A regional utility is renewing its open-air 35 kV substations. It needs an outdoor three-pole vacuum circuit breaker that switches load and clears faults on overhead feeders. The breaker stands on an existing steel stand in rain and dust, and one crane lift must set it down complete. Conductors arrive from the front and leave to the rear.

Crews must be able to close and trip it by hand when the station battery is dead. One fitter must be able to adjust each pole with ordinary spanners, with the poles in place. The utility fits its own relay in a separate front bay, behind its own cover.

The maker is a medium-voltage switchgear works. It has no budget for press tools for frames and panels.

| Target | Value |
|---|---|
| Volume | 600 a year |
| Factory cost | at most 7,000 euros |
| Size over everything | 1900 wide, 700 deep, 1800 mm high |
| Mass | at most 520 kg |
| Rating | 40.5 kV, 50 Hz, 1250 A |
| Short circuit | 25 kA for 4 s, 63 kA peak |
| Lightning impulse | 185 kV |
| Creepage | at least 25 mm per kV |
| Duty | open, 0.3 s, close-open, 180 s, close-open |
| Life | 10,000 operations |
| Ready to close again | 20 s on 220 V DC; by hand with at most 300 N |
| Tripping | down to 70% of control voltage |
| Conductor pull | 500 N, level, at an upper terminal |
| Relay bay | opening 450 x 330, 150 mm deep; three M25 cable entries |
| Pole pitch (busbars) | 710 mm |
| Terminal pads | 100 mm wide, four 14 mm holes on a 50 mm square, 25 mm from the end |
| Stand | four M12 bolts on 230 x 200 mm under each outer pole |

The designer's answer:

**Where the voltage goes**

Insulation sets the layout, so I begin there. An earthed tank round each interrupter is the first candidate. I want about 370 mm of air to earth, which is 185 kV at 500 kV/m. Round a 130 mm interrupter that makes a tank 870 mm across, and the pitch is only 710. The tank would need oil or gas. I put the interrupter at line potential instead, inside a porcelain that stands on a second porcelain.

The lower porcelain is 458 mm high and the upper one 463. Their flanges leave 362 and 363 mm of air, or about 390 over the sheds. Porcelains 30 mm shorter would leave 360, which is 10 short. Each has ten alternating sheds, which give an estimated 1200 and 1170 mm of creepage. The fixed stem's 64 mm head fills the height above the interrupter, since a longer moving stem would slow the contacts. Between poles, 710 less the 285 mm flanges leaves 425 mm.

The ring between interrupter and porcelain is only 10 mm wide, and the interrupter has just two 130 mm ceramics along its length. Damp air there would invite a flashover, so the ring is filled with soft silicone gel. The gel has air above it to swell into.

A 500 N conductor pull acts 957 mm above the pole's foot, which makes 479 N m. The contact force adds 2500 N of lift. On eight M10 bolts at 240 mm, the worst bolt sees 4 x 479/(8 x 0.24) + 2500/8 = 1310 N. Even soft A2-50 stainless takes a preload of 58 x 210 x 0.6 = 7300 N, so the joint stays shut. The porcelain's section modulus at its 180 mm core is about 417,000 mm3, so bending is about 1.1 MPa. The lift adds 0.2, and plain electrical porcelain breaks at about 50. Bore, creepage and impulse size the porcelain, not load.

**Carrying 1250 A**

Current enters an 18 mm aluminium plate, passes the copper stems and contacts, and leaves through two foil links to a second plate. The links total 480 mm2, or 2.6 A/mm2. The stem's threaded foot has 503 mm2. At 25 kA for 4 s the links warm by about 52² x 4 x 1.75e-5/0.00344 = 55 K, taking cold resistivity.

Copper terminal plates would add some 50 kg over the six and cost more, so aluminium wins on mass and cost. The upper housing's flanges encircle the current. They are aluminium too, since an iron ring would heat. The support flanges carry no current through their bore and are ductile iron.

**One drive for three poles**

Three separate mechanisms would mean three motors, springs and latches. The cost aim rules that out. Magnetic actuators need stored electricity to close, which a dead battery can't supply. I use one spring mechanism, with tie rods to the outer poles. Its plates are 399 mm high and the beam is 230, so the mechanism hangs below in a cabinet.

Each contact opens 22.6 mm, and 5 mm more of rod travel compresses a stack of disc springs from 1740 to 2500 N. A plain crank turning 45 degrees for this 27.6 mm stroke needs a 36 mm radius. It would hold each pole with 83 N m. A toggle of 41.5 and 50 mm, stopped 7 degrees short of straight at its crank, needs 23 N m.

That matters at the latch:
- Three poles and the opening spring put 3 x 23 + 86 = 155 N m on the shafts.
- The drive rod then carries 155/0.0647 = 2400 N, and the output shaft 241 N m.
- At 70 mm, the trip latch holds 3440 N. Plain cranks would make that about 7450 N.

The toggle's side thrust is greatest as the contacts touch, about 570 N a pole. Two bronze shoes on the rod's pin take it to stainless guide plates.

The closing spring works over 60 mm between 1250 and 3340 N: 138 J. The opening spring stores 58 J and the contact springs 32 J, so closing has half as much again as it must store. A cam shares the lift out, fast across the gap and slowly through the contact springs. After half a turn the cam runs clear, so the breaker can trip while the motor recharges. Sprags catch the cam shaft where it has swung out.

**Adjusting a pole in place**

The pull rod ends in an M16 x 1.5 eye, so one turn moves the setting 1.5 mm. With the breaker open, the lock nut's underside stands 2.4 mm above the floor of an 80 mm notch in each shaft housing. Two spanners reach it through a long window in the beam's front. Left open, it would let rain reach the links, so a steel sheet on a foam gasket covers it. The sheet's 16 M6 bolts come out with an ordinary spanner. Weep holes drain the beam, a welded curb and a rubber boot shut the drive rod's passage into the cabinet, and another boot shuts each pole.

**Making 600 a year without press tools**

The beam's top, front and rear are one folded 4.76 mm sheet. The cabinet is a folded 2.66 mm shell. Both are laser-cut and welded, as are ends, floors, door frame and housings. Holes near bends are drilled after folding. Most flat cranks come from 15.88 mm plate, laser-cut, broached and reamed. The inner cranks are also ground on both sides, since they set their shafts' end play.

Flanges are sand-cast with draft, round a core that forms the cement groove. The cement gap is 6 mm, so a neck that fires 3% large still leaves 3. Shafts are turned, splined, case-hardened and ground. The spring crank alone is forged, in one piece with its pin.

I buy the gear motor, needle bearings, sprags, shock absorbers, disc springs, foil links, switches and rail devices.

**Order of assembly**

1. Weld and paint the beam and cabinet.
2. Cement the flanges in a centring jig and braze the interrupters.
3. Fit clamp, links, lower terminal and pull rod to the interrupter while a spanner reaches them. Then lower the housing over it, pour the gel, and fit upper terminal and support.
4. Drop the toggles through the 130 mm pole seats and push in the shafts. Lower the guide plates the same way, set down the poles and insert the guide pins.
5. Fit cranks, tie rods, buffers and opening spring.
6. Build the mechanism on the bench and slide it into the cabinet on two skids. Bolt the cabinet under the beam and pin the drive rod.
7. Set gap and contact travel, wire, test, and fit covers and door.

**What holds, and what is still owed**

The model that follows shows the breaker as it stands in service, so it doesn't have the lifting posts and the spreader named under mass.

- Volume: the processes suit 600 a year, with no press tools for frames or panels. Breaking the outer sheets' edges by 0.3 mm remains handwork.
- Cost: not costed, so the 7,000 euros stay open until parts and hours are priced, before release. One mechanism, aluminium terminals and laser-cut sheet serve it.
- Size: met, 1720 x 623 x 1661 mm, over sheds, door handle and top screws.
- Mass: met by estimate, 465 kg. Four M16 eye bolts lift it. The poles, 3 x 88 kg, have their centre about 1210 mm up and the other 201 kg about 440 mm, which puts the whole at (264 x 1210 + 201 x 440)/465 = 877 mm. A load slung below its centre of gravity can turn over, and eyes on the beam itself would pull at 738 mm. So four removable posts go with each breaker, 300 mm long and of 40 mm steel bar. They screw into the eyes' M16 bosses and carry the eyes, which then pull at 1038 mm. An H-shaped spreader keeps the four slings upright, since a slanting pull on the posts would bend the beam's sheet. Steadiness and sling clearance are to be tested. The raised eyes come within some 200 mm of the lower terminals, where 370 is needed. The posts must therefore come off before the breaker is energised, and the eyes go back into the beam.
- Rated current: to be tested. Loss is about 3 x 1250² x 40 µΩ = 190 W, with the resistance estimated.
- Short circuit: to be tested, including whether 2500 N holds the contacts together at 63 kA.
- Impulse: not shown, and still to be tested. The path over the sheds is about 390 mm. At 500 kV/m that gives 390 x 0.5 = 195 kV, 10 over the target, which is too little on a rule of thumb. The field there and across the 22.6 mm vacuum gap must be worked out too. Taller porcelains would have 139 mm of height to spare. The pull rod's sheath also has about 390 mm between its fittings.
- Creepage: met by estimate, 29 mm per kV at the upper housing.
- Duty: the spring recharges with the breaker closed, as the sequence needs. Speeds are to be tested. The two buffers are rated at 82 J over 12.5 mm, but only 11.5 mm is used, which makes about 75 J. The springs hold 90 J, less about 15 J taken by air pressure on the bellows. That leaves no margin but friction, and the weight of the falling rods and contacts comes on top. Stronger buffers must be chosen, and the end of the opening stroke is to be tested too.
- Life: to be tested, above all the edges of the guide shoes. The pin stands above their way as the contacts touch, so the side thrust tips them. Their edge pressure must be worked out first.
- Ready to close again: met at the motor's rated speed. 12 rpm x 28/80 = 4.2 rpm, and a full turn with the pawl's run-up takes 14.3 s.
- Hand charging: met on paper. 76 N m on a 320 mm lever is 238 N, and its return spring adds 15. Of the 300 N allowed, 47 are left for friction and the lever's weight.
- Hand closing and tripping: buttons work the latches without power.
- Tripping at 70% voltage: to be tested. I estimate 85 N from the coil against 61 needed.
- Conductor pull: bolts and porcelain hold on paper, by the figures above. The cemented joints are to be tested with 479 N m.
- Relay bay: met, 500 x 370 opening, 174 mm deep, with three M25 entries.
- Pitch, pads and stand: met. Slots of 14 x 30 mm take the stand's bolts.
- Pole adjustment: met by notch and window, with the window's cover off.
- Rain: the beam's front window has a removable cover, whose bolts squeeze its foam by (4.5 - 3)/4.5 = 33%. The seal is to be tested. The cover hides the indicator on the middle shaft, but the dial behind the rear door's window shows the same. The relay bay relies on the utility's cover.
- Dust: not shown. The beam's 12 mm weep holes are open. They need screens, which aren't in the model yet, and the links need a dust test.

design.py (build123d, millimetres) builds the pieces and their assembly, and ends with product, the parts list, where each made piece names the folder of its shop programs. Its other words: bodies: what moves as one, the first standing still; joins: how the copies of a body hold; joints: a tree, each at 0 in the pose drawn; after: joints that move first; holds_by: the pair that keeps a setting, or hand, or load; stops: copies that meet at the end of a range; loops: pins that close a linkage; couples: gears, screws, belts and cables; followers: pushed along until they touch; springs: their two ends; order: each copy with the way it comes from, and how far; show: about six seconds of the product at work; stands: false if it is held, hung or bolted down; mounted: what a wall, door or bench holds; along: threaded on before the wire is fixed; bends: pressed aside as the other moves; yearly: how many are made in a year; spec: the ratings, loads, sizes and flows of such a product; turn: leaves its place by turning; drives: what moves each axis; tools: tool points with their payload; harnesses: wires and cables with their ends, holds and runs, cut to length; fills: oil, gas, sand, potting or vacuum in a vessel, not drawn. Part 1 of 8:

FILE: design.py
"""Outdoor 40.5 kV, 1250 A, 25 kA vacuum circuit breaker, drawn closed, with its closing spring charged."""

import math
from collections import namedtuple

from build123d import *


def polar(radius, angle):
    return Vector(radius * math.cos(math.radians(angle)), radius * math.sin(math.radians(angle)))


def heading(way):
    return math.degrees(math.atan2(way.Y, way.X))


# Linkage points are (x, z) as seen from the front, and their angles run anticlockwise from +x.

# Stock sheet and plate
GAUGE_22, GAUGE_16, GAUGE_14, GAUGE_12, GAUGE_11 = 0.76, 1.52, 1.9, 2.66, 3.04
PLATE_5, PLATE_6, PLATE_8, PLATE_10, PLATE_13, PLATE_16 = 4.76, 6.35, 7.94, 9.53, 12.7, 15.88
RUN, END_PLAY = 0.05, 0.3  # running play and end play
TIGHT, TURNED_TIGHT, LARGE_TIGHT = 0.03, 0.05, 0.06  # press fits: ground or small, turned, and from 20 up
DOWEL_FIT = 0.02  # the hole of a small m6 dowel is reamed so much under
CLEAR = {4: 4.5, 5: 5.5, 6: 6.6, 8: 9, 10: 11, 12: 13.5, 16: 17.5}  # clearance holes
COARSE = {4: 0.7, 5: 0.8, 6: 1, 8: 1.25, 10: 1.5, 12: 1.75, 16: 2}  # thread pitches
EDGE = 0.5  # chamfer of a machined edge
SHEET_EDGE = 0.3  # the outer panels' cut edges are broken by hand before folding and welding

# Catalogue units
GLAND_D, GLAND_THREAD, GLAND_FLATS, GLAND_HEX_H, GLAND_NUT_H = 20, 7, 24, 5.8, 3  # M20 x 1.5
GLAND_H, GLAND_NECK, GLAND_SEAL_D, GLAND_CABLE = 24, 20.5, 16.9, 13
CONTACT_SPRING_D, CONTACT_SPRING_BORE, CONTACT_DISC_T, CONTACT_DISCS = 40, 20.4, 1.5, 16  # disc springs B 40 to DIN 2093, in series
CONTACT_SPRING_L = 29.5  # closed, with 2500 N; 1740 N as the contacts touch, 42.4 free
BUSH_D, BUSH_L = 14, 15  # wrapped PTFE-lined bush for a 12 pin, to ISO 3547
DRIER_D, DRIER_L, DRIER_STUB_D, DRIER_STUB, DRIER_FLATS, DRIER_HEX_H = 40, 90, 12, 8, 19, 8  # desiccant breather, M12 x 1.5
BAND_W, BAND_T, BAND_BITE, WORM_D, WORM_L = 9, 0.7, 0.4, 10, 16  # hose clip to DIN 3017; the bite is into the rubber
SPRAG_D, SPRAG_L = 38, 11  # sprag cage for a 30 journal
KEY_W, KEY_H, KEY_L, KEY_SINK, KEY_RISE = 8, 7, 20, 4, 3.3  # parallel key to DIN 6885, and the depths of its ways in shaft and hub
BUMPER_D, BUMPER_H, BUMPER_STUD, BUMPER_SQUEEZE = 12, 8, 8, 0.3  # butyl bumper, M4
BUFFER_D, BUFFER_PITCH, BUFFER_L, BUFFER_THREAD, BUFFER_NOSE, BUFFER_FLATS = 20, 1.5, 79, 68, 3, 15
BUFFER_STROKE, BUFFER_ROD_D, BUFFER_CAP_D, BUFFER_CAP_H = 12.5, 6.3, 15, 7

# Cabinet
CAB_W, CAB_H = 585, 457
CAB_D = 450
CAB_BEND = 3
BAY_W, BAY_H, BAY_Z = 500, 370, 226  # opening of the front bay
FLOOR_Z, PARTITION_Y = 27, 47
ENTRY_D, ENTRY_X, ENTRY_Y, ENTRY_PITCH = 25.3, -176, -83, 46  # holes for M25 glands
DRAIN_D, DRAIN_Y = 8, 10
FOAM_T, GASKET_T, GASKET_W = 4.5, 3, 20  # closed-cell foam, free and fitted: the screws pull it down on to spacers; drawn free
GASKET_SPACER_D, GASKET_SPACER_BORE, ROOF_SPACER_D = 10, 6.3, 20.637
STUD_X, STUD_Y, STUD_L = 277, 55, 25
LUG_W, LUG_H, LUG_SET = 43, 62, 6
EARTH_AT = Vector(-15, -13)  # earth bolt, from the lug's upper inner corner
HATCH_W, HATCH_H, HATCH = 528, 404, Vector(7, 234)  # rear opening
DOOR_W, DOOR_H, DOOR_D, DOOR_GAP, DOOR_SWING = 558, 436, 14, 1, 130
DOOR_RIB, DOOR_SEAL_H = 9.525, 5  # square bars stiffen the door and carry its sponge seal, which is squeezed by 28%
DOOR_RIB_W, DOOR_RIB_H = HATCH_W + 1, HATCH_H + 1
HINGE_D, HINGE_L, HINGE_PIN, KNUCKLE_L, HINGE_PITCH = 12.7, 60, 6, 15, 280
LOCK_X, LOCK_D, LOCK_FLATS, LOCK_ROSE, HANDLE_L, TONGUE_L = 235, 22, 20, 5, 90, 42
GLANDS, BREATHER = [(222, 240), (264, 240)], (120, 270)
PORTS, PORT_W, PORT_H = [Vector(83, 402), Vector(-194, 247)], 84, 44  # door windows before the two pointers
PANE_W, PANE_H, PANE_T, PANE_EDGE, PANE_STUD_RIM, PANE_STUD_L = 120, 64, 4, 9, 9, 15
STAY_ARM, STAY_X, STAY_W, STAY_PIN, STAY_BOSS_D, STAY_LUG_L = 220, -40, 20, 8, 38.1, 40
STAY_NOTCH_X, STAY_NOTCH_W, STAY_NOTCH_H, STAY_RIM, STAY_RIM_T, STAY_WAVE = -75, 90, 12, 15.875, 2.5, 0.6
EARTH_STUD_L, EARTH_STUD_RIM, SMALL_STUD_L, SMALL_STUD_RIM, STUD_RIM_T, RING_TAG_T = 12, 13, 16, 5.5, 1, 0.8  # weld studs M6 and M4

# Beam
PITCH = 710
BEAM_L, BEAM_D, BEAM_H = 1700, 260, 230
WINDOW_L, WINDOW_H, WINDOW_Z, RIM_W, WINDOW_SCREWS = 1435, 125, 573, 19.05, 8
ACCESS_L, ACCESS_H, ACCESS_Z, SILL_H = 1620, 180, 570, 25.4  # rear opening
COVER_L, COVER_H, COVER_EDGE, COVER_SCREWS = ACCESS_L + 2 * RIM_W, ACCESS_H + 2 * RIM_W, RIM_W / 2, 9
SLOT_W, SLOT_L, SLOT_X, SLOT_Y = 14, 30, 115, 100  # for the M12 bolts of a stand, about each outer pole
BOX_W, BOX_D, BOX_LIP, GREASE_HOLE = 174, 80, 6, 20  # crank housing
PIN_SLOT_W, PIN_SLOT_MOUTH = 14, 8  # in each housing plate, before the guide pin
SPANNER_W, SPANNER_Z = 80, 615  # notch over that slot: with the breaker open, two spanners reach in from the window and set the wipe
VENT_D, VENT_R, VENT_BLOCK, VENT_BLOCK_H, VENT_DROP, VENT_THREAD = 4, 78, 25.4, 40, 27, 10.5  # from each pole's seat to its drier
WEEP_D, WEEP_XS, WEEP_Y = 12, (-PITCH, -400, 400, PITCH), -100  # dew, and rain that gets past the window's cover, run out beside the cabinet
EARTH_PAD, EARTH_PAD_W, EARTH_PAD_H, EARTH_PAD_HOLES = Vector(-420, 110), 80, 55, [(-20, -32), (20, -32)]
LIFT_X, LIFT_Y = 388, 102
LIFT_D, LIFT_L, LIFT_COLLAR, LIFT_COLLAR_H, LIFT_RING, LIFT_BORE, LIFT_H = 16, 27, 35, 12, 63, 35, 62  # eye bolt M16 to DIN 580
LIFT_BOSS_D, LIFT_BOSS_H = 31.75, 24
POLE_XS, INWARD = (-PITCH, 0, PITCH), (1, 1, -1)
FRONT = -BEAM_D / 2
CAB_REAR = FRONT + CAB_D
CAB_IN = CAB_W - 2 * GAUGE_12
BEAM_Z = CAB_H + GASKET_T
BEAM_TOP = BEAM_Z + BEAM_H
BEAM_IN_D, BEAM_IN_H = BEAM_D - 2 * PLATE_5, BEAM_H - 2 * PLATE_5
DECK_Z, CEILING_Z = BEAM_Z + PLATE_5, BEAM_TOP - PLATE_5
STUDS = [(i * STUD_X, j * STUD_Y) for i in (-1, 1) for j in (-1, 1)]
ROOF_SPACERS = [*STUDS, (0, BOX_D / 2)]  # the fifth takes the drive rod's pull from the middle housing to the partition
LIFTS = [(i * LIFT_X, j * LIFT_Y) for i in (-1, 1) for j in (-1, 1)]
COVER_XS = [(COVER_L - 2 * COVER_EDGE) * (k / (COVER_SCREWS - 1) - 0.5) for k in range(COVER_SCREWS)]
COVER_HOLES = [(x, j * (COVER_H / 2 - COVER_EDGE)) for j in (-1, 1) for x in COVER_XS]
COVER_HOLES += [(i * (COVER_L / 2 - COVER_EDGE), 0) for i in (-1, 1)]
COVER_Y = BEAM_D / 2 + PLATE_10 + GASKET_T
WINDOW_XS = [(WINDOW_L + RIM_W) * (k / (WINDOW_SCREWS - 1) - 0.5) for k in range(WINDOW_SCREWS)]
WINDOW_HOLES = [(x, j * (WINDOW_H + RIM_W) / 2) for j in (-1, 1) for x in WINDOW_XS]
WINDOW_Y = FRONT - PLATE_10 - GASKET_T
DOOR_Y = CAB_REAR + DOOR_GAP + DOOR_D
DOOR_IN = DOOR_Y - GAUGE_14
HINGE = Vector(HATCH.X - (DOOR_W + HINGE_D) / 2, CAB_REAR + HINGE_D / 2)
PANE_STUDS = [Vector(i * (PANE_W / 2 - PANE_EDGE), j * (PANE_H / 2 - PANE_EDGE)) for i in (-1, 1) for j in (-1, 1)]
STAY_Z = HATCH.Y - DOOR_H / 2 - PLATE_6  # the stay lies under the floor
STAY_EYE, STAY_POST = Vector(HINGE.X + STAY_ARM, DOOR_Y - DOOR_D + HINGE_D / 2), Vector(STAY_X, CAB_REAR - GAUGE_12 - STAY_BOSS_D / 2)
STAY_SHUT, STAY_OPEN = ((HINGE + (STAY_EYE - HINGE).rotate(Axis.Z, turn) - STAY_POST).length for turn in (0, DOOR_SWING))
LOCK_REACH = DOOR_GAP + DOOR_D + GAUGE_12  # from the door's face to the tongue

# Porcelains: height, bore, core, neck, large and small shed, height of the top shed's tip
SUPPORT_H, SUPPORT_BORE, SUPPORT_CORE, SUPPORT_NECK, SUPPORT_SHEDS, SUPPORT_TIP = 458, 130, 180, 186, (290, 272), 366
HOUSING_H, HOUSING_BORE, HOUSING_CORE, HOUSING_NECK, HOUSING_SHEDS, HOUSING_TIP = 463, 150, 194, 200, (300, 282), 373
SHED_PAIRS, SHED_PITCH, SHED_STEP, SHED_TIP_R, SHED_ROOT_R, SHED_SLOPE, SHED_DRIP = 5, 66, 33, 3.5, 3.5, 19, 3

# Flanges: rim, rim thickness, collar, height, bolt circle
SUPPORT_RIM, SUPPORT_RIM_T, SUPPORT_COLLAR, SUPPORT_FLANGE_H, SUPPORT_PCD = 260, 10, 214, 48, 240
HOUSING_RIM, HOUSING_RIM_T, HOUSING_COLLAR, HOUSING_FLANGE_H, HOUSING_PCD = 285, 12, 235, 50, 262
SUPPORT_RIB, HOUSING_RIB = (36, 1.5), (47, 3.5)  # height of the ribs, and the crown of their backs
FLANGE_BOLTS, TOP_BOLTS, RIB_T, DRAFT_ANGLE = 8, 4, 7, 1.5
FLANGE_EDGE = 1  # chamfer round the joint face
DRAFT = math.tan(math.radians(DRAFT_ANGLE))
BOLT_STEP = 360 / FLANGE_BOLTS
SEAT_BOLTS = [polar(SUPPORT_PCD / 2, (k + 0.5) * BOLT_STEP) for k in range(FLANGE_BOLTS)]
WELD_NUT_FLATS, WELD_NUT_H, WELD_NUT_HOLE, WELD_NUT_PILOT = 17, 8, 12.5, 1.15  # M10 to DIN 929, under the hood
TOP_STARTS = (-BOLT_STEP / 2, BOLT_STEP / 2, -BOLT_STEP / 2)
CEMENT_T, CEMENT_SET, CEMENT_KEY = 6, 2, 1.5  # the gap runs right through a flange: a neck that fires 3% large still has 3 of cement
NECK_KEYS, NECK_KEY_D, NECK_KEY_DEPTH = (14, 25, 36), 8, 2.5  # round grooves in a porcelain's sanded necks, from each end
SEAL_BORE, SEAL_CORD, SEAL_GROOVE_W, SEAL_GROOVE_H = 165, 4, 5.2, 3.2

# Terminals: pad 100 wide with four 14 holes on a 50 square, 25 from the end
TERMINAL_T, TERMINAL_REACH, PAD_W, PAD_HOLE, PAD_SQUARE, PAD_END = 18, 250, 100, 14, 50, 25
PAD_HOLES = [Vector(i * PAD_SQUARE / 2, PAD_END + j * PAD_SQUARE - TERMINAL_REACH) for i in (-1, 1) for j in (0, 1)]
TERMINAL_BORE, TERMINAL_EDGE = 44, 1
CAP_D, CAP_PCD, CAP_THREAD, CAP_SEAL_BORE = 114, 98, 9, 75
STEM_PCD, STEM_SINK_D, STEM_SINK, STEM_THREAD = 48, 19, 12, 25  # four M10 at 25 N m
SUPPORT_Z = BEAM_TOP + PLATE_8
LOWER_Z = SUPPORT_Z + SUPPORT_H
HOUSING_Z = LOWER_Z + TERMINAL_T
UPPER_Z = HOUSING_Z + HOUSING_H
POLE_TOP = UPPER_Z + TERMINAL_T

# Vacuum interrupter
BOTTLE_D, CERAMIC_BORE, CERAMIC_H = 130, 114, 130
RING_D, RING_H, RING_T, RING_BEND, END_T = 122, 10, GAUGE_16, 1.5, GAUGE_11
STEM_D, STEM_FLATS, STEM_NECK, STEM_END, HEAD_D, HEAD_H, SPIGOT_D = 36, 32, 42, 30, 69, 64, 24
CONTACT_D, CONTACT_T, CUP_H, CUP_WALL, CUP_SLOTS, CUP_SLOT_W, CUP_SLANT = 78, 5, 32, 9, 6, 2, 25
CONTACT_SPIGOT, BRACE_D, BRACE_BORE, BRACE_VENT = 1, 56.5, 49, 3
BRACE_H = CUP_H - CUP_WALL - CONTACT_SPIGOT
GETTER_L, GETTER_W, GETTER_T = 30, 8, 0.3
CUP_SAW_D, CUP_SAW_DEPTH, CUP_SLOT_Z = 100, 28.5, 21
CONTACT_SLIT_W, CONTACT_SLIT_R, CONTACT_SLIT_ANGLE = 2.4, 18, 43  # each slit lies over the mouth of a slot
CUP_SAW_R = (CONTACT_D + CUP_SAW_D) / 2 - CUP_SAW_DEPTH
ARC_SHIELD_D, ARC_SHIELD_H, SHIELD_RING_T = 104, 68, PLATE_5
ARC_CURL, EDGE_CURL, HOOD_CURL, CURL_ANGLE = 4.25, 3, 2.3, 270  # outer radii of the shields' rims, whose cut edges lie inside the curl
EDGE_SHIELD_D, EDGE_SHIELD_H, EDGE_SHIELD_MOUTH, SHIELD_BEND = 106, 24, 84, 4
BELLOWS_D, BELLOWS_BORE, BELLOWS_L, HOOD_D, HOOD_H = 60, 46, 92, 72, 36
GUIDE_D, GUIDE_L, GUIDE_RIM, GUIDE_RIM_T, GUIDE_PCD, GUIDE_SINK_D, GUIDE_SINK = 44, 22, 66, 8, 55, 7, 1.5
BOTTLE_TOP = UPPER_Z - HEAD_H
BOTTLE_HALF = END_T + 2 * RING_H + CERAMIC_H + SHIELD_RING_T / 2
BOTTLE_MID = BOTTLE_TOP - BOTTLE_HALF
BOTTLE_Z = BOTTLE_MID - BOTTLE_HALF
CONTACT_Z = BOTTLE_MID + 11
BELLOWS_TOP = BOTTLE_Z + END_T + BELLOWS_L
BRAZE_GAP = 0.1
FILLING_RING_BORE, FILLING_RING_T, FILLING_RING_SQUEEZE = 112, 6, 4

# Current joint, contact spring and pull rod
CLAMP_W, CLAMP_D, CLAMP_H, CLAMP_SLIT = 48, 64, 25, 2
PINCH_X, PINCH_Y, PINCH_Z, PINCH_SINK_D = 14, 21, 11, 19
FLEX_W, FLEX_T, FLEX_X, FLEX_LEG, FLEX_BOW, FLEX_SINK = 30, 8, 40, 32, 5, 1
FLEX_BOLTS = [Vector(i * FLEX_X, -FLEX_LEG / 2) for i in (-1, 1)]
STUD_D, STUD_THREAD, STUD_SHANK, STUD_HEAD, STUD_HEAD_H = 16, 22, 20, 26, 6
SEAT_D, SEAT_FLATS, SPRING_NUT_H = 41, 36, 11  # the nut and the collar between which the contact spring stands
WIPE, COLLAR_D, COLLAR_H, COLLAR_THREAD, FINE = 5, 30, 6, 12, 1.5
SOCKET_D, SOCKET_H, SOCKET_BORE_H, ROD_D, ROD_GRIP = 37, 66, 26, 25.4, 36
EYE_R, EYE_NECK, EYE_SHANK, EYE_H = 13, 14, 16, 44  # M16 x 1.5: a turn of the pull rod sets the wipe by 1.5
ROD_FOOT_SET, ROD_FOOT_HEX, ROD_FOOT_HEX_H, ROD_FOOT_THREAD, ROD_FOOT_D = 27, 27, 16, 23, 33.5
THIN_NUT_16 = (16, 24, 8)
SHEATH_D, SHEATH_SHED, SHEATH_SHEDS = 32, 80, 11  # 391 from fitting to fitting, and 865 of creepage
SHEATH_BARE = 48  # the lowest shed stays clear of the boot when open
BOOT_SEAT_D, BOOT_SEAT_H, BOOT_BEAD_D, BOOT_BEAD_H = 35, 10, 37, 3.5  # on the rod foot
BOOT_T, BOOT_RIM_T, BOOT_HUB_T, BOOT_HUB_H, BOOT_STRETCH = 1.5, 3, 4, 8, 1  # a boot's hub is so much smaller than its groove
POLE_BOOT_D, POLE_BOOT_SINK, POLE_BOOT_H = 150, 2.5, 32
BOOT_VENTS, BOOT_VENT_W, BOOT_VENT_H = 8, 2.5, 1.2
POLE_BOOT_Z, BOOT_RECESS_R = SUPPORT_Z - POLE_BOOT_SINK, VENT_R + VENT_D / 2 + END_PLAY
CLAMP_Z = HOUSING_Z + 42
FLEX_H = CLAMP_Z + CLAMP_H + FLEX_T - HOUSING_Z
SPRING_SEAT_Z = CLAMP_Z - SPRING_NUT_H - CONTACT_SPRING_L
COLLAR_Z = SPRING_SEAT_Z - COLLAR_H
WIPE_Z = COLLAR_Z - COLLAR_THREAD - WIPE

# Shafts. Straight splines to ISO 14: teeth, minor and major diameter, width
SHAFT_Z, SHAFT_D, SHAFT_NOSE = 535, 30, 85
END_SPLINE, MID_SPLINE = (6, 26, 30, 6), (8, 32, 36, 6)
BOSS_D, BOSS_H, BOSS_SEAT = 50, 15, 44
NEEDLE_D, NEEDLE_L, SMALL_NEEDLE_D, SMALL_NEEDLE_L, CUP_FIT = 37, 20, 18, 12, 0.035  # HK3020 and HN1212
SPACER_D, HUB_R, CRANK_END_R, CRANK_T = 42, 25, 14, PLATE_16
INNER_CRANK_T = 15.5  # ground on both sides, since it sets the end play of its shaft
FLAG_R, FLAG_ANGLE, FLAG_HUB_R, FLAG_END_R, FLAG_SET, FLAG_SEAT = 58, 153, 21, 13, 14, 10  # small crank on the middle shaft's nose
INNER = BOX_D / 2 - PLATE_10  # from the middle of a housing to each plate
SHOULDER = INNER - END_PLAY
OUTER = BOX_D / 2 + BOSS_H + 0.5  # where the outer cranks begin
LONG_SPACER = SHOULDER - INNER_CRANK_T / 2
JOURNAL_PLAY, RELIEF_W, SHAFT_THREAD = 0.02, 2, 25
SPLINE_RUN_OUT, END_ROOT_PLAY = 2.5, 0.3  # the hubs centre on flanks and tips
MID_ROOT_R, MID_ROOT_PLAY = 0.76, 1.5  # the middle spline is hardened with the journals, so its roots are rounded
END_TEETH, MID_TEETH = (
    (n, minor - play, major - JOURNAL_PLAY, width - RUN)
    for (n, minor, major, width), play in ((END_SPLINE, END_ROOT_PLAY), (MID_SPLINE, MID_ROOT_PLAY))
)
POLE_SHAFT_ENDS, MECHANISM_SHAFT_ENDS = (SHAFT_NOSE, OUTER + 2 * CRANK_T - END_PLAY), (OUTER + CRANK_T - END_PLAY,) * 2

# Toggles, tie rods and drive rod
SWING = 45  # of the pole shafts, anticlockwise to open
TOGGLE_R, TOGGLE_L, TOGGLE_ANGLE, LINK_END_R = 41.5, 50, 97, 12
HEADROOM = 0.5  # of a guide shoe's foot when closed; the guide plate keeps the toggle short of dead centre
PIN_D, PIN_HEAD, PIN_HEAD_H, PIN_TAIL = 12, 18, 3, 3.5
CLIP_GROOVE, CLIP_D, CLIP_T = 9, 18.5, 1.1
UNDERCUT = 1  # round relief where a ground journal meets its shoulder
FORK = CRANK_T + 0.4
CLEVIS_W, CLEVIS_L, CLEVIS_THROAT = 28.575, 48, 29.5
CLEVIS_FORK = 17  # it leaves 0.4 on a crank whose plate is rolled 0.7 too thick
PIN_GRIP = FORK + 2 * PLATE_6 + 0.2
SHOE_T, SHOE_TOP, SHOE_L, SHOE_FOOT_W, SHOE_FOOT_H, SHOE_PLAY = 11.5, 12, 36, 34, 5, 0.15  # above and below the guide pin
WAY_W, WAY_CORNER, WAY_EAR, WAY_EAR_H, WAY_FOOT_W = 22, 3, 16, 33, 56  # a guide plate passes the hole in the pole's seat
WAY_SCREW_SET, WAY_DOWEL_SET, WAY_DOWEL, WAY_DOWEL_L = 9, 25, 6, 18
GUIDE_GRIP = PIN_GRIP + 2 * SHOE_T + 0.2
TIE_D, TIE_THREAD, TIE_SET = 15.875, 34, 31  # rod, its threaded ends, from a pin to the rod's end
TIE_RUN_OUT, TIE_FLATS, TIE_FLATS_SET, TIE_FLATS_L = 3, 13, 60, 16
TIE_RS, TIE_ANGLE = (82, 115), 90 - SWING / 2
DRIVE_R, DRIVE_ANGLE, DRIVE_L = 70, -SWING / 2, 155
PASSAGE, CURB_W, DRIVE_BOOT_RIM_T = 52, 10, 3.6  # for the drive rod, through beam floor and cabinet roof
DRIVE_THREAD, DRIVE_GROOVE, DRIVE_GROOVE_SET, DRIVE_FLATS_SET, DRIVE_FLATS_L = 28, 13.5, 40, 51, 12
POST_D, POST_SEAT, CRANK_POST_D, POST_L = 16, 12, 19, 44
OPEN_WIRE, OPEN_SPRING_D, OPEN_SPRING_L, OPEN_SPRING_Y, OPEN_HOOK = 7.5, 56, 603, 107, 14  # 770 MPa in its hooks
OPEN_COILS, OPEN_FREE = 44, 427  # 725 to 1130 N; it opens the gap at 1.45 m/s, and holds it with 55 N m against the 40 of air and bellows
ANCHOR_W, ANCHOR_ROOT_Z, ANCHOR_ROOT_H = 32, 606, 64
ANCHOR_D, ANCHOR_L, ANCHOR_EYE, ANCHOR_EYE_T, ANCHOR_NUT = 12, 180, 25, 14, (12, 18, 10.8)  # eye bolt to DIN 444, whose nut draws the spring up
BUFFER_R, BUFFER_Y, BUFFER_ANGLE = 78, 98, -41  # a striker meets its buffer squarely in the middle of the buffer's stroke
BRACKET_W, BRACKET_T, BRACKET_Z = 38.1, 19.05, 570


def toggle_height(opened):
    pin = polar(TOGGLE_R, TOGGLE_ANGLE + opened)
    return SHAFT_Z + pin.Y + math.sqrt(TOGGLE_L**2 - pin.X**2)


EYE_Z = toggle_height(0)
STROKE = EYE_Z - toggle_height(SWING)
GAP = STROKE - WIPE
STEM_FLATS_TOP = round(BOTTLE_Z + GUIDE_L + GAP + 4 - CLAMP_Z)
ROD_FOOT_Z = EYE_Z + ROD_FOOT_SET
ROD_Z = ROD_FOOT_Z + ROD_FOOT_THREAD
SHEATH_Z = ROD_Z + ROD_GRIP
BOOT_SEAT_Z = SHEATH_Z - BOOT_BEAD_H - BOOT_SEAT_H
SHEATH_L = COLLAR_Z - SOCKET_H - SHEATH_Z
SHAFTS = [Vector(x, SHAFT_Z) for x in POLE_XS]
KNEES = [s + polar(TOGGLE_R, TOGGLE_ANGLE) for s in SHAFTS]
EYES = [Vector(x, EYE_Z) for x in POLE_XS]
WAY_SCREWS, WAY_DOWELS = (  # from the pole shaft
    [Vector(i * (SPANNER_W + WAY_EAR) / 2, SPANNER_Z - SHAFT_Z + z) for i in (-1, 1)] for z in (WAY_SCREW_SET, WAY_DOWEL_SET)
)
TIE_Y, DRIVE_Y = OUTER + CRANK_T / 2, OUTER + 1.5 * CRANK_T
DRIVE_PIN = SHAFTS[1] + polar(DRIVE_R, DRIVE_ANGLE)
STRIKERS = [s + polar(BUFFER_R, BUFFER_ANGLE) for s in SHAFTS[::2]]
BUFFERS = [Vector(x + BUFFER_R, BUFFER_Y) for x in POLE_XS[::2]]
OUTPUT_PIN = DRIVE_PIN - Vector(0, DRIVE_L)
PASSAGE_AT = Vector(OUTPUT_PIN.X, DRIVE_Y)
RODS = [(SHAFTS[1] + polar(r, TIE_ANGLE), s + polar(r, TIE_ANGLE), TIE_Y) for r, s in zip(TIE_RS, SHAFTS[::2])] + [(OUTPUT_PIN, DRIVE_PIN, DRIVE_Y)]
ROD_ENDS = [(p, heading(q - p), y) for a, b, y in RODS for p, q in ((a, b), (b, a))]
OPEN_POST = SHAFTS[2] + polar(TIE_RS[0], TIE_ANGLE)
OPEN_SPRING = [OPEN_POST + Vector((OPEN_HOOK + OPEN_WIRE) / 2 - length, 0) for length in (OPEN_SPRING_L, 0)]
OPEN_ANCHOR, ANCHOR_X = OPEN_SPRING[0] - Vector(1, 0), BOX_W / 2 + PLATE_8
BUFFER_Z = SHAFT_Z + polar(BUFFER_R, BUFFER_ANGLE + SWING).Y + POST_D / 2 + BUFFER_CAP_H + BUFFER_NOSE + 1  # 1 of its stroke is left when open

# Spring mechanism
OUTPUT_R, ROLLER_ARM, ROLLER_D, CHEEK_END_R = 104, 90, 30, 14
CAM_BASE, CAM_GAP, CAM_DWELL = 26.5, 1.5, 25  # radius; the roller's gap when open; degrees in which the trip latch settles
# Degrees after the latch lets go, and the rate of lift there. The contacts touch at 52; all through, the spring's torque is a tenth over load and friction.
CAM_RATES = [(4, 0), (24, 1), (42, 1), (52, 0.3), (95, 0.26), (140, 0)]
OVERTRAVEL = 0.5  # degrees past closed, so that the trip latch drops in with 0.6 to spare
THROW, THROW_ANGLE, SPRING_SPAN = 30, -83, 256  # the spring crank rests 7 degrees past dead centre with 14 N m; it meets its latch with under 0.9 J
CLOSE_WIRE, CLOSE_SPRING_D, CLOSE_SPRING_L, CLOSE_SPRING_Y = 10.5, 84, 137, 268.5
CLOSE_COILS, CLOSE_FREE = 9, 233  # it pushes with 1250 to 3340 N: 138 J, 76 N m at most, 650 MPa; it closes the gap at 0.5 m/s
RETAINER_D, RETAINER_T, RETAINER_SPIGOT, RETAINER_H = 82, 6, 62, 18  # the two retainers between which it stands
HANGER_R, HANGER_NECK, HANGER_THREAD, HANGER_ROD_D, HANGER_ROD_L, HANGER_ROD_SEAT = 19, 20, 28, 9.525, 215, 18
PRELOAD_D, PRELOAD_L, PRELOAD_RUN_OUT, PRELOAD_HEX, PRELOAD_HEX_H, PRELOAD_SET = 16, 95, 3, 23.812, 8, 16
HANGER_BORE, PRELOAD_BORE = 9.6, 9.7
BACKSTOP_RIM, BACKSTOP_RIM_T, BACKSTOP_PCD, BACKSTOP_START = 88, 5, 70, 30  # its screws stand clear of the roller's cheeks
THROW_PIN_D, THROW_BOSS_D, THROW_BOSS_SET, THROW_WEB_R, THROW_FILLET, THROW_THREAD = 17, 25, 32, 20, 0.76, 17
THROW_WEB_T, THROW_SEAT_D, THROW_VENT_D = 25, 28, 5  # the spring crank is pressed on to the cam shaft
CAM_SHAFT_ENDS = (MECHANISM_SHAFT_ENDS[0], OUTER + THROW_WEB_T)
THROW_RACE, THROW_NEEDLE = (20, THROW_PIN_D, 20.5), (26, 20, 20)  # inner ring and HK2020: outside, bore, length
SPRING_POST_D, SPRING_POST_FLATS, SPRING_POST_END = 38, 24, 16
POST_BUSHES = (23, 20, 10), (34, 30, 10)  # in the front and the rear plate, wrapped and PTFE-lined, to ISO 3547
MODULE, GEAR_TEETH, PINION_TEETH, BACKLASH = 2, 80, 28, 0.15
GEAR_BUSH_D, GEAR_BUSH_RIM, GEAR_BUSH_T, PINION_W, PINION_HUB, PINION_L = 56, 64, 1.5, 13, 28, 26
GEAR_BUSH_BORE = BOSS_D + 0.1  # it closes by 0.06 when it is pressed in
MOTOR_D, MOTOR_GEAR_L, MOTOR_L, MOTOR_BOSS, MOTOR_PCD, MOTOR_SHAFT, MOTOR_FLAT, MOTOR_REACH = 62, 72, 170, 32, 50, 14, 5.5, 37
RATCHET_R, RATCHET_TEETH, RATCHET_GULLET, RATCHET_FILLET, RATCHET_LAND = 45, 30, 35.5, 2.3, 1  # the land in degrees
RATCHET_STEP = 360 / RATCHET_TEETH
RATCHET_HOLES = [Vector(i * 28, 0) for i in (-1, 1)]  # it is screwed down by these for milling
PAWL_PIVOT, PAWL_TAIL, PAWL_ANCHOR = Vector(35, 50), Vector(35, 66), Vector(0, 70)  # from the ratchet's centre, with a tooth's face on top
PAWL_BORE, PAWL_SEAT, PAWL_PIN, PAWL_GAP, PAWL_LIFT, PAWL_DROP = 10, 8, 3, 0.4, 12, 6
NOTCH_LEAD, NOTCH_RAMP, IDLE_TEETH, IDLE_R = 6, 17, 2, 41  # the drive ratchet's notch, in degrees; the holding ratchet's toothless sector
PAWL_HEEL_R, PAWL_HEEL_ANGLE, PAWL_HEEL_D, LIFTER_R, LIFTER_LEAD, LIFTER_D = 79.5, 32, 9, 89.5, 6.7, 18
PAWL_NOSE = Vector(1, 41.4)  # 1 short of the tooth, so that it drops in freely
PAWL_STOP, PAWL_STOP_D, PAWL_STOP_L = Vector(10, 60.6), 5, 14  # catches a pawl that the running ratchet throws up
PAWL_HOLES = [(PAWL_PIVOT, PAWL_SEAT), (PAWL_ANCHOR, PAWL_PIN), (PAWL_STOP, PAWL_STOP_D - DOWEL_FIT)]
PIN_NECK, PIN_NOSE = 0.6, 0.9  # of a spring's grooved pin, in diameters: the neck, and from there to the end
PAWL_WIRE, PAWL_SPRING_D, PAWL_SPRING_OUT, PAWL_COILS, PAWL_FREE = 0.5, 5, 9.7, 34, 26
HAND_L, HAND_W, HAND_HUB_R, HAND_ANGLE, HAND_SWING, HAND_STOP_R, GRIP_D, GRIP_L = 320, 32, 30, 312, 15, 215, 25.4, 190
TRIP_ARM, STOP_ARM, LATCH_ROLLER_D, ROLLER_SEAT, ROLLER_SEAT_L = 70, 50, 24, 11.93, CRANK_T - 0.5
LATCH_L, LATCH_BITE, LATCH_ROOT, LATCH_HUB_R, LATCH_STRIKE, LATCH_REST, LATCH_TAIL = 80, 5, 8, 14, 50, 69, 85
LATCH_DRAW = 0.3  # the centre of the nose's arc lies so far over the pivot: 3450 N on the trip latch hold it in with 1 N m
LATCH_SWING, LATCH_SPARE = 14, 2  # degrees to its dowel: out, and into its bumper
LATCH_SEAT, LATCH_COLLAR_D, LATCH_COLLAR, LATCH_STOP_R, LATCH_STOP_D, FINGER_D, FINGER_L = 20, 25, 4, 28, 8, 10, 9
LATCH_WIRE, LATCH_SPRING_D, LATCH_SPRING_SPAN, LATCH_SPRING_OUT, LATCH_PIN, LATCH_COILS, LATCH_FREE = 1.1, 9, 70, 19.5, 5, 37, 57  # 12 to 24 N
YOKE_W, YOKE_D, YOKE_H, YOKE_BORE, YOKE_SCREW_X, POLE_PIECE_T, CORE_STUB = 50.8, 38.1, 52, 32, 20.5, 6, 15
ARMATURE_D, ARMATURE_L, PUSH_D, PUSH_HEAD, PUSH_HEAD_H, PUSH_SEAT, PUSH_SEAT_D = 16, 52, 6, 10, 8, 10, 5
COIL_STROKE, COIL_RUN = 7, 2  # a plunger runs free before it strikes; it takes the nose 3 past the roller's centre, and the roller does the rest
SHIM_T, BOBBIN_WALL, BOBBIN_SLOT, LEAD_SLOT = 0.25, 1.5, 1.6, 8
COIL_BUSH = (18, ARMATURE_D, 10)  # its lining of bronze and PTFE keeps the armature off the iron
FORK_SLOT_W, FORK_SLOT_H, FORK_PIN, FORK_PIN_L, FORK_PIN_SET = 4, 12, 3, 14, 4
AUX_ARM, AUX_R, AUX_LINK_L, AUX_PIN, AUX_SEAT, POINTER_L = 45, 18, 122, 6, 5, 42
AUX_D, AUX_L, AUX_SHAFT, AUX_FLAT, AUX_HOLES = 48, 50, 8, 3, 36
POINTER_PLAY = 0.2  # of its laser-cut hole on the switch's shaft; its screw clamps it to the shaft's shoulder
LIMIT_W, LIMIT_D, LIMIT_BELOW, LIMIT_ABOVE, LIMIT_HOLES, LIMIT_AXIS, LIMIT_FREE, LIMIT_TRAVEL, LIMIT_PRESSED = 31, 30, 55, 12, 20, 12.5, 31, 6, 2.7
LIMIT_ROLLER_R, LIMIT_AHEAD = 5.5, 6.5  # it stands ahead of the spring crank's end, and snaps over at 1.8, which is 4.7 degrees past dead centre
LIMIT_OUTLET, MOTOR_OUTLET, MOTOR_OUTLET_SET, MOTOR_SINK = 8, 4, 150, 11.2
FRAME_LEFT, FRAME_RIGHT, FRAME_LOW, FRAME_HIGH, PILLAR_D, MOUNT_D = -266, 150, FLOOR_Z + PLATE_6, 432, 22.225, 31.75
PILLAR_SEAT_D, PILLAR_SEAT, PILLAR_SPIGOT, PILLAR_PLAY = 16, 4, 3.5, 0.03  # the spigots keep the two plates' bearings in line
SKID_XS, SKID_Y, SKID_L, SLING_HOLE, SLING_AT = (-160, 70), 205, 220, 22, Vector(-80, 410)  # it is slung on to two skids, which also set its height
REAR_LEFT, REAR_FOOT, REAR_KNEE, REAR_CORNER = -185, -85, 205, 65
MOUNTS = [Vector(-243, 412), Vector(128, 412), Vector(-243, 56), Vector(40, 56)]
MECH_Y = DRIVE_Y + CRANK_T / 2 + OUTER
MECH_FRONT, MECH_REAR = MECH_Y - BOX_D / 2, MECH_Y + BOX_D / 2
CRANK_FACE = MECH_Y + OUTER + CRANK_T
MOUNT_L, MOUNT_THREAD, PILLAR_THREAD = MECH_FRONT - PARTITION_Y - PLATE_5, 22, 20
OUTPUT_SWING = 2 * math.degrees(math.asin(-polar(DRIVE_R, DRIVE_ANGLE).Y / OUTPUT_R))
OUTPUT = OUTPUT_PIN - polar(OUTPUT_R, -OUTPUT_SWING / 2)
ROLLER_ANGLE = 180 - OUTPUT_SWING / 2
ROLLER = OUTPUT + polar(ROLLER_ARM, ROLLER_ANGLE)
CAM = OUTPUT + polar(ROLLER_ARM, ROLLER_ANGLE + OUTPUT_SWING) - Vector(0, CAM_BASE + CAM_GAP + ROLLER_D / 2)
CAM_SPACER = SHOULDER - PLATE_13
CHEEK_Y = MECH_Y - SHOULDER + LONG_SPACER + PLATE_6  # inner face of the front cheek
SHORT_SPACER = MECH_Y + SHOULDER - CHEEK_Y - FORK - PLATE_6
BACKSTOP_L, BACKSTOP_SCREWS = BOX_D / 2 - PLATE_13 - END_PLAY, [polar(BACKSTOP_PCD / 2, BACKSTOP_START + 120 * k) for k in range(3)]
THROW_PIN, SPRING_POST = CAM + polar(THROW, THROW_ANGLE), CAM - Vector(0, SPRING_SPAN)
HANGER_SPAN, HANGER_ANGLE = (THROW_PIN - SPRING_POST).length, heading(THROW_PIN - SPRING_POST)
CLOSE_SPRING = [THROW_PIN - polar(HANGER_NECK + RETAINER_T + length, HANGER_ANGLE) for length in (CLOSE_SPRING_L, 0)]
THROW_SHOULDER = CLOSE_SPRING_Y - THROW_RACE[2] / 2
MOTOR = CAM - Vector(MODULE * (GEAR_TEETH + PINION_TEETH) / 2, 0)
PINION_TURN = 90 - 180 / PINION_TEETH
GEAR_Y = MECH_FRONT - END_PLAY - GEAR_BUSH_T
HAND_Y, HAND_COLLAR_D = MECH_Y - CAM_SPACER + END_PLAY, 50  # front face of the hand lever, and the collar behind it
RATCHET_ANGLE = HAND_ANGLE - round(heading(PAWL_PIVOT))
HOLD_ANGLE = RATCHET_ANGLE + 12 * RATCHET_STEP
PAWLS = [(HOLD_ANGLE, GEAR_Y - PLATE_13, -1), (HOLD_ANGLE, MECH_Y - INNER, 1), (RATCHET_ANGLE, HAND_Y, -1)]  # driving, holding, hand: turn, carrier's face, side
LIFTER = CAM + polar(LIFTER_R, HOLD_ANGLE + PAWL_HEEL_ANGLE + LIFTER_LEAD)
HAND_STOP = math.degrees(math.asin((HAND_W + PILLAR_D) / 2 / HAND_STOP_R))
PILLARS = [
    CAM + polar(HAND_STOP_R, HAND_ANGLE - HAND_STOP),
    CAM + polar(HAND_STOP_R, HAND_ANGLE + HAND_SWING + HAND_STOP), Vector(-165, 412),
    Vector(10, 415), Vector(130, 355),
]
LATCH_ROLLERS = [OUTPUT - Vector(0, TRIP_ARM), CAM - Vector(0, STOP_ARM)]  # trip, closing
LATCHES = [p + Vector(LATCH_L + LATCH_ROLLER_D / 2, 0) for p in LATCH_ROLLERS]
LATCH_Y = MECH_REAR + LATCH_COLLAR
COIL_DROP = FINGER_D / 2 + COIL_RUN + PUSH_HEAD_H
COILS = [p + Vector(LATCH_STRIKE, -COIL_DROP) for p in LATCHES]  # top of each yoke
COIL_Y = MECH_REAR + YOKE_D / 2
BUMPER_AT, BUMPER_THREAD = Vector(LATCH_REST - LATCH_STRIKE, LATCH_Y + PLATE_10 / 2 - COIL_Y), BUMPER_STUD + 2  # on the yoke
LIMIT_DROP = math.sqrt((CRANK_END_R + LIMIT_ROLLER_R) ** 2 - LIMIT_AHEAD**2) - LIMIT_ROLLER_R
LIMIT = LATCH_ROLLERS[1] + Vector(LIMIT_AHEAD, LIMIT_PRESSED - LIMIT_DROP - LIMIT_FREE)
AUX_SWING = 2 * math.degrees(math.asin(polar(AUX_ARM, OUTPUT_SWING / 2).Y / AUX_R))
AUX_ANGLE = (OUTPUT_SWING - AUX_SWING) / 2 - 90
AUX_PINS = [OUTPUT - Vector(0, AUX_ARM), OUTPUT - Vector(0, AUX_ARM) + polar(AUX_LINK_L, OUTPUT_SWING / 2)]
AUX = AUX_PINS[1] - polar(AUX_R, AUX_ANGLE)
AUX_SCREWS = [AUX + Vector(i * AUX_HOLES / 2, 0) for i in (-1, 1)]
LIMIT_SCREWS = [LIMIT + Vector(i * LIMIT_HOLES / 2, 0) for i in (-1, 1)]
COIL_SCREWS = [p + Vector(i * YOKE_SCREW_X, -YOKE_H / 2) for p in COILS for i in (-1, 1)]
LATCH_STOPS = [p + polar(LATCH_STOP_R, (LATCH_SWING - LATCH_SPARE) / 2) for p in LATCHES]
LATCH_GRIP, ROLLER_GRIP = LATCH_COLLAR + SMALL_NEEDLE_L + 0.2, SMALL_NEEDLE_L + 2 * END_PLAY
ARMATURE_DOWN = POLE_PIECE_T + CORE_STUB + COIL_STROKE + SHIM_T
GRIP = CAM + polar(HAND_L, HAND_ANGLE)

# Closing interlock, charge pointer, the hand lever's return and the gear guard
INTERLOCK_L, INTERLOCK_GAP, INTERLOCK_HUB_R, INTERLOCK_BACK, INTERLOCK_STOP_R, INTERLOCK_SWING = 76, 0.7, 10.5, 30, 22, 15
INTERLOCK_TAIL, INTERLOCK_TAIL_ANGLE, INTERLOCK_SEAT, INTERLOCK_COLLAR_D, INTERLOCK_COLLAR = 18, 70, 14, 18.5, 17
CHARGE_TOE, CHARGE_TOE_W, CHARGE_HUB_R, CHARGE_L, CHARGE_W, CHARGE_STOP_R, CHARGE_SWING, CHARGE_SPARE = 45, 10, 10, 58, 28, 26, 18, 2
CHARGE_STOP_D, CHARGE_TICK_L, CHARGE_LOBE_L, CHARGE_LOBE_W = 6, 10, 76, 44
LEVER_HOOK_R, LEVER_SPRING_SPAN, LEVER_WIRE, LEVER_SPRING_D, LEVER_COILS, LEVER_FREE = 150, 120, 1.2, 10, 60, 90  # 15 to 32 N
GUARD_R, GUARD_TOP, GUARD_NOSE, GUARD_NOSE_W, GUARD_KNEE, GUARD_SET, GUARD_GAP = 87, 101, 143, 60, 40, 45, 1
GUARD_MOUTH = Vector(69, 40)  # where the walls end; the output crank's hub closes that corner
GUARD_POSTS = [Vector(72, -72), Vector(-90, 42), Vector(-90, -42)]  # from the cam shaft
HOOK_PIN_L = 20
HOOK_REACH = HOOK_PIN_L - PIN_NOSE * LATCH_PIN  # from a pin's foot to its neck
INTERLOCK = LATCHES[1] + Vector(LATCH_STRIKE, FINGER_D / 2 + INTERLOCK_GAP + INTERLOCK_L)
INTERLOCK_Y, INTERLOCK_GRIP = MECH_REAR + INTERLOCK_COLLAR + PLATE_5, INTERLOCK_COLLAR + PLATE_5 + 0.2
INTERLOCK_PIN = INTERLOCK + polar(INTERLOCK_TAIL, INTERLOCK_TAIL_ANGLE)
INTERLOCK_ANCHOR = INTERLOCK_PIN + polar(LATCH_SPRING_SPAN, INTERLOCK_TAIL_ANGLE - 90)
INTERLOCK_STOP = INTERLOCK + Vector(INTERLOCK_HUB_R + LATCH_STOP_D / 2, -INTERLOCK_STOP_R).rotate(Axis.Z, INTERLOCK_SWING)
CHARGE = LATCH_ROLLERS[1] - Vector(CHARGE_TOE, (LATCH_ROLLER_D + CHARGE_TOE_W) / 2)
CHARGE_TICKS = [180 + i * CHARGE_SWING / 2 for i in (-1, 1)]  # charged, slack
CHARGE_STOP = CHARGE - Vector(CHARGE_STOP_R, 0)
LEVER_PIN = CAM + polar(LEVER_HOOK_R, HAND_ANGLE)
LEVER_ANCHOR = LEVER_PIN + polar(LEVER_SPRING_SPAN, HAND_ANGLE + HAND_SWING / 2 - 90)
LEVER_SPRING_Y, INTERLOCK_SPRING_Y = HAND_Y + PLATE_8 - HOOK_REACH, INTERLOCK_Y - HOOK_REACH

# A clear cover before the mechanism carries the trip and close buttons
FASCIA_T, FASCIA_SET, FASCIA_LEFT, FASCIA_RIGHT, FASCIA_LOW, FASCIA_HIGH = 4, 130, -212, 145, 38, 430
FASCIA_NOTCH = Vector(48, 185)  # for the hand lever's grip
FASCIA_POSTS = [Vector(71, 255), Vector(-18, 418), Vector(-168, 385), Vector(-170, 52), Vector(-50, 75)]
BUTTON_D, BUTTON_H, BUTTON_SEAT, BUTTON_SLIT, BUTTON_SET, BUTTON_HOLE = 25, 32, 6, 3.175, 2, 34
BUTTON_ARM, BUTTON_ARM_W, BUTTON_FORK_L = 90, 10, 11
BUTTON_BLOCK_W, BUTTON_BLOCK_D, BUTTON_BLOCK_H, BUTTON_PIVOT_SET, BUTTON_SCREW_PITCH, BUTTON_THREAD = 12.7, 25.4, 40, 18, 26, 10
FASCIA_Y = MECH_REAR + FASCIA_SET
BUTTON_PIVOT_Y = FASCIA_Y - BUTTON_PIVOT_SET
FORK_PINS = [p - Vector(0, ARMATURE_DOWN + ARMATURE_L - FORK_PIN_SET) for p in COILS]
BUTTON_PIVOTS = [p + Vector(0, BUTTON_ARM) for p in FORK_PINS]
BUTTON_BLOCKS = [p - Vector((GAUGE_11 + BUTTON_BLOCK_W) / 2 + END_PLAY, 0) for p in BUTTON_PIVOTS]
BUTTON_SCREWS = [p + Vector(0, i * BUTTON_SCREW_PITCH / 2) for p in BUTTON_BLOCKS for i in (-1, 1)]

# Controls, on 35 x 7.5 hat rails to EN 60715
PANEL_W, PANEL_H, PANEL_Y, PANEL_Z, PANEL_LEG = 124, 340, 190, 255, 30
PANEL_NOTCH_W, PANEL_NOTCH_H = 17, 105  # room for the fingers round the hand lever's grip
RAIL_W, RAIL_H, RAIL_TROUGH, RAIL_T, RAIL_L, HEATER_RAIL_L, RAIL_END = 35, 7.5, 27, 1, 100, 64, 12
RAIL_X, RAIL_ZS, HEATER_AT = 233, (372, 237, 118), Vector(-226, 170)
FOOT_H, MOUTH_DEPTH = 5.5, 8  # a device reaches so far behind the rail's face; a ferrule goes so far in
HEATER_SCREWS = [HEATER_AT + Vector(i * (HEATER_RAIL_L / 2 - RAIL_END), 0) for i in (-1, 1)]
RAIL_SCREWS = [Vector(RAIL_X + i * (RAIL_L / 2 - RAIL_END), z) for z in RAIL_ZS for i in (-1, 1)]
Case = namedtuple("Case", "width height depth nose shoulder mouth ways")  # mouth: the terminals' height over the rail; ways: so many a side
BREAKER, SLIM_BREAKER, THERMOSTAT = Case(35.6, 85, 68, 45, 44, 22, 2), Case(17.8, 85, 68, 45, 44, 22, 2), Case(17.8, 85, 62, 45, 44, 22, 2)
CONTACTOR, RELAY, COUNTER = Case(45, 58, 73, 35, 51, 22, 5), Case(17.8, 85, 62, 45, 44, 22, 3), Case(17.8, 85, 62, 45, 44, 22, 2)

TERMINAL, END_STOP, HEATER = Case(5.2, 48, 42, 33, 31.5, 22, 1), Case(8, 45, 30, 20, 18, 0, 0), Case(50, 90, 55, 70, 22, 12, 3)
SELECTOR = Case(9, 85, 68, 45, 44, 22, 2)
TERMINALS, EARTH_TERMINALS = 13, 2
STRIP = [f"Rail terminal-{n + 1}" for n in range(TERMINALS)] + [f"Earth terminal-{n + 1}" for n in range(EARTH_TERMINALS)]
ROWS = [
    {
        "End stop-1": END_STOP, "Control breaker-1": BREAKER, "Heater breaker-1": SLIM_BREAKER,
        "Remote switch-1": SELECTOR, "Thermostat-1": THERMOSTAT, "End stop-2": END_STOP,
    },
    {"End stop-3": END_STOP, "Motor contactor-1": CONTACTOR, "Antipump relay-1": RELAY, "Operations counter-1": COUNTER, "End stop-4": END_STOP},
    {"End stop-5": END_STOP, **dict.fromkeys(STRIP, TERMINAL), "End stop-6": END_STOP},
]


def side_by_side(row, z):
    """Each device of a row with its case, its middle, and the y of its rail's face."""
    widths = [case.width for case in row.values()]
    return {
        name: (case, Vector(RAIL_X - sum(widths) / 2 + sum(widths[:k]) + case.width / 2, z), PANEL_Y + RAIL_H)
        for k, (name, case) in enumerate(row.items())
    }


DEVICES = {name: device for row, z in zip(ROWS, RAIL_ZS) for name, device in side_by_side(row, z).items()}
DEVICES["Heater-1"] = (HEATER, HEATER_AT, MECH_Y - INNER + RAIL_H)

# What holds the wiring, the door switch, the dial and the earth studs
SADDLE_L, SADDLE_W, SADDLE_H, SADDLE_FLOOR = 22, 14, 8, 2
TRUNK_X = CAB_IN / 2 - PANEL_W + SADDLE_L / 2
PANEL_SADDLES = [Vector(TRUNK_X, z) for z in (268, 328, 404)]  # they keep the trunk clear of the panel's edge
SADDLES = [(Vector(92, 181), 36), (Vector(32, 135), 36), (Vector(-30, 100), 0), (Vector(-158, 100), 0), (Vector(-172, 190), 90), (Vector(-25, 172), 90)]  # place, way of the wires
DOOR_SWITCH_L, DOOR_SWITCH_W, DOOR_SWITCH_H, DOOR_SWITCH_HOLES, DOOR_SWITCH_NECK = 49, 17.5, 24, 25.4, 22
DOOR_PLUNGER_D, DOOR_PLUNGER_OUT, DOOR_PLUNGER_TRAVEL, DOOR_PLUNGER_PRESSED = 7, 30, 6, 4
DOOR_SWITCH = Vector(170, DOOR_IN - DOOR_PLUNGER_OUT, 422)
DIAL_R, DIAL_HUB, DIAL_MARGIN, DIAL_SET, TICK_L, TICK_W, TICK_DEPTH = 50, 24, 9, 22, 12, 1.2, 0.3
TICKS = [AUX_ANGLE + 180 + turn for turn in (0, AUX_SWING)]  # closed, open
AUX_DECKS, AUX_WAYS, AUX_PITCH, AUX_LEDGE = 4, 4, 6, 29
EARTH_STUDS = [  # foot, axis
    (Vector(CAB_IN / 2, 275, 75), Vector(-1, 0, 0)),
    (Vector(-CAB_IN / 2, 265, 200), Vector(1, 0, 0)),
    (Vector(-215, DOOR_IN, 200), Vector(0, -1, 0)),
]


def at_ratchet(point, turn):
    return CAM + point.rotate(Axis.Z, turn)


def hooked(a, b, pin, wire):
    """The ends of a tension spring whose hooks go round pins at a and b."""
    out = (b - a).normalized() * (pin + wire) / 2
    return a - out, b + out


PAWL_SPRINGS = [hooked(at_ratchet(PAWL_ANCHOR, turn), at_ratchet(PAWL_TAIL, turn), PIN_NECK * PAWL_PIN, PAWL_WIRE) for turn, _, _ in PAWLS]
LATCH_HOOKS = [(p + Vector(LATCH_TAIL, -LATCH_SPRING_SPAN), p + Vector(LATCH_TAIL, 0)) for p in LATCHES]
LATCH_SPRINGS = [hooked(a, b, PIN_NECK * LATCH_PIN, LATCH_WIRE) for a, b in LATCH_HOOKS]
INTERLOCK_SPRING = hooked(INTERLOCK_ANCHOR, INTERLOCK_PIN, PIN_NECK * LATCH_PIN, LATCH_WIRE)
LEVER_SPRING = hooked(LEVER_ANCHOR, LEVER_PIN, PIN_NECK * LATCH_PIN, LEVER_WIRE)

UP = (Align.CENTER, Align.CENTER, Align.MIN)
DOWN = (Align.CENTER, Align.CENTER, Align.MAX)
CUT = Mode.SUBTRACT
FLIP = Rot(180, 0, 0)


# Shapes that several pieces share


def outline(*corners):
    """A polygon through corners (x, y), or (x, y, radius) where they are rounded."""
    points = [tuple(c)[:2] for c in corners]
    clockwise = sum(a[0] * b[1] - a[1] * b[0] for a, b in zip(points, points[1:] + points[:1])) < 0
    rounded = [c for c in corners if isinstance(c, tuple) and len(c) == 3]
    with BuildSketch() as sketch:
        Polygon(*(points[::-1] if clockwise else points), align=None)
        for radius in sorted({c[2] for c in rounded}):
            fillet([v for v in sketch.vertices() if any(c[2] == radius and math.dist((v.X, v.Y), c[:2]) < 1e-4 for c in rounded)], radius)
    return sketch.sketch


def symmetric(*half):
    """An outline from the corners of its right half."""
    return outline(*half, *[(-x, *rest) for x, *rest in half[::-1]])


def section(*corners):
    """Half a round piece: corners (radius, z), to be revolved about z."""
    return Plane.XZ * outline(*corners)


def annulus(outside, bore):
    with BuildSketch() as sketch:
        Circle(outside / 2)
        Circle(bore / 2, mode=CUT)
    return sketch.sketch
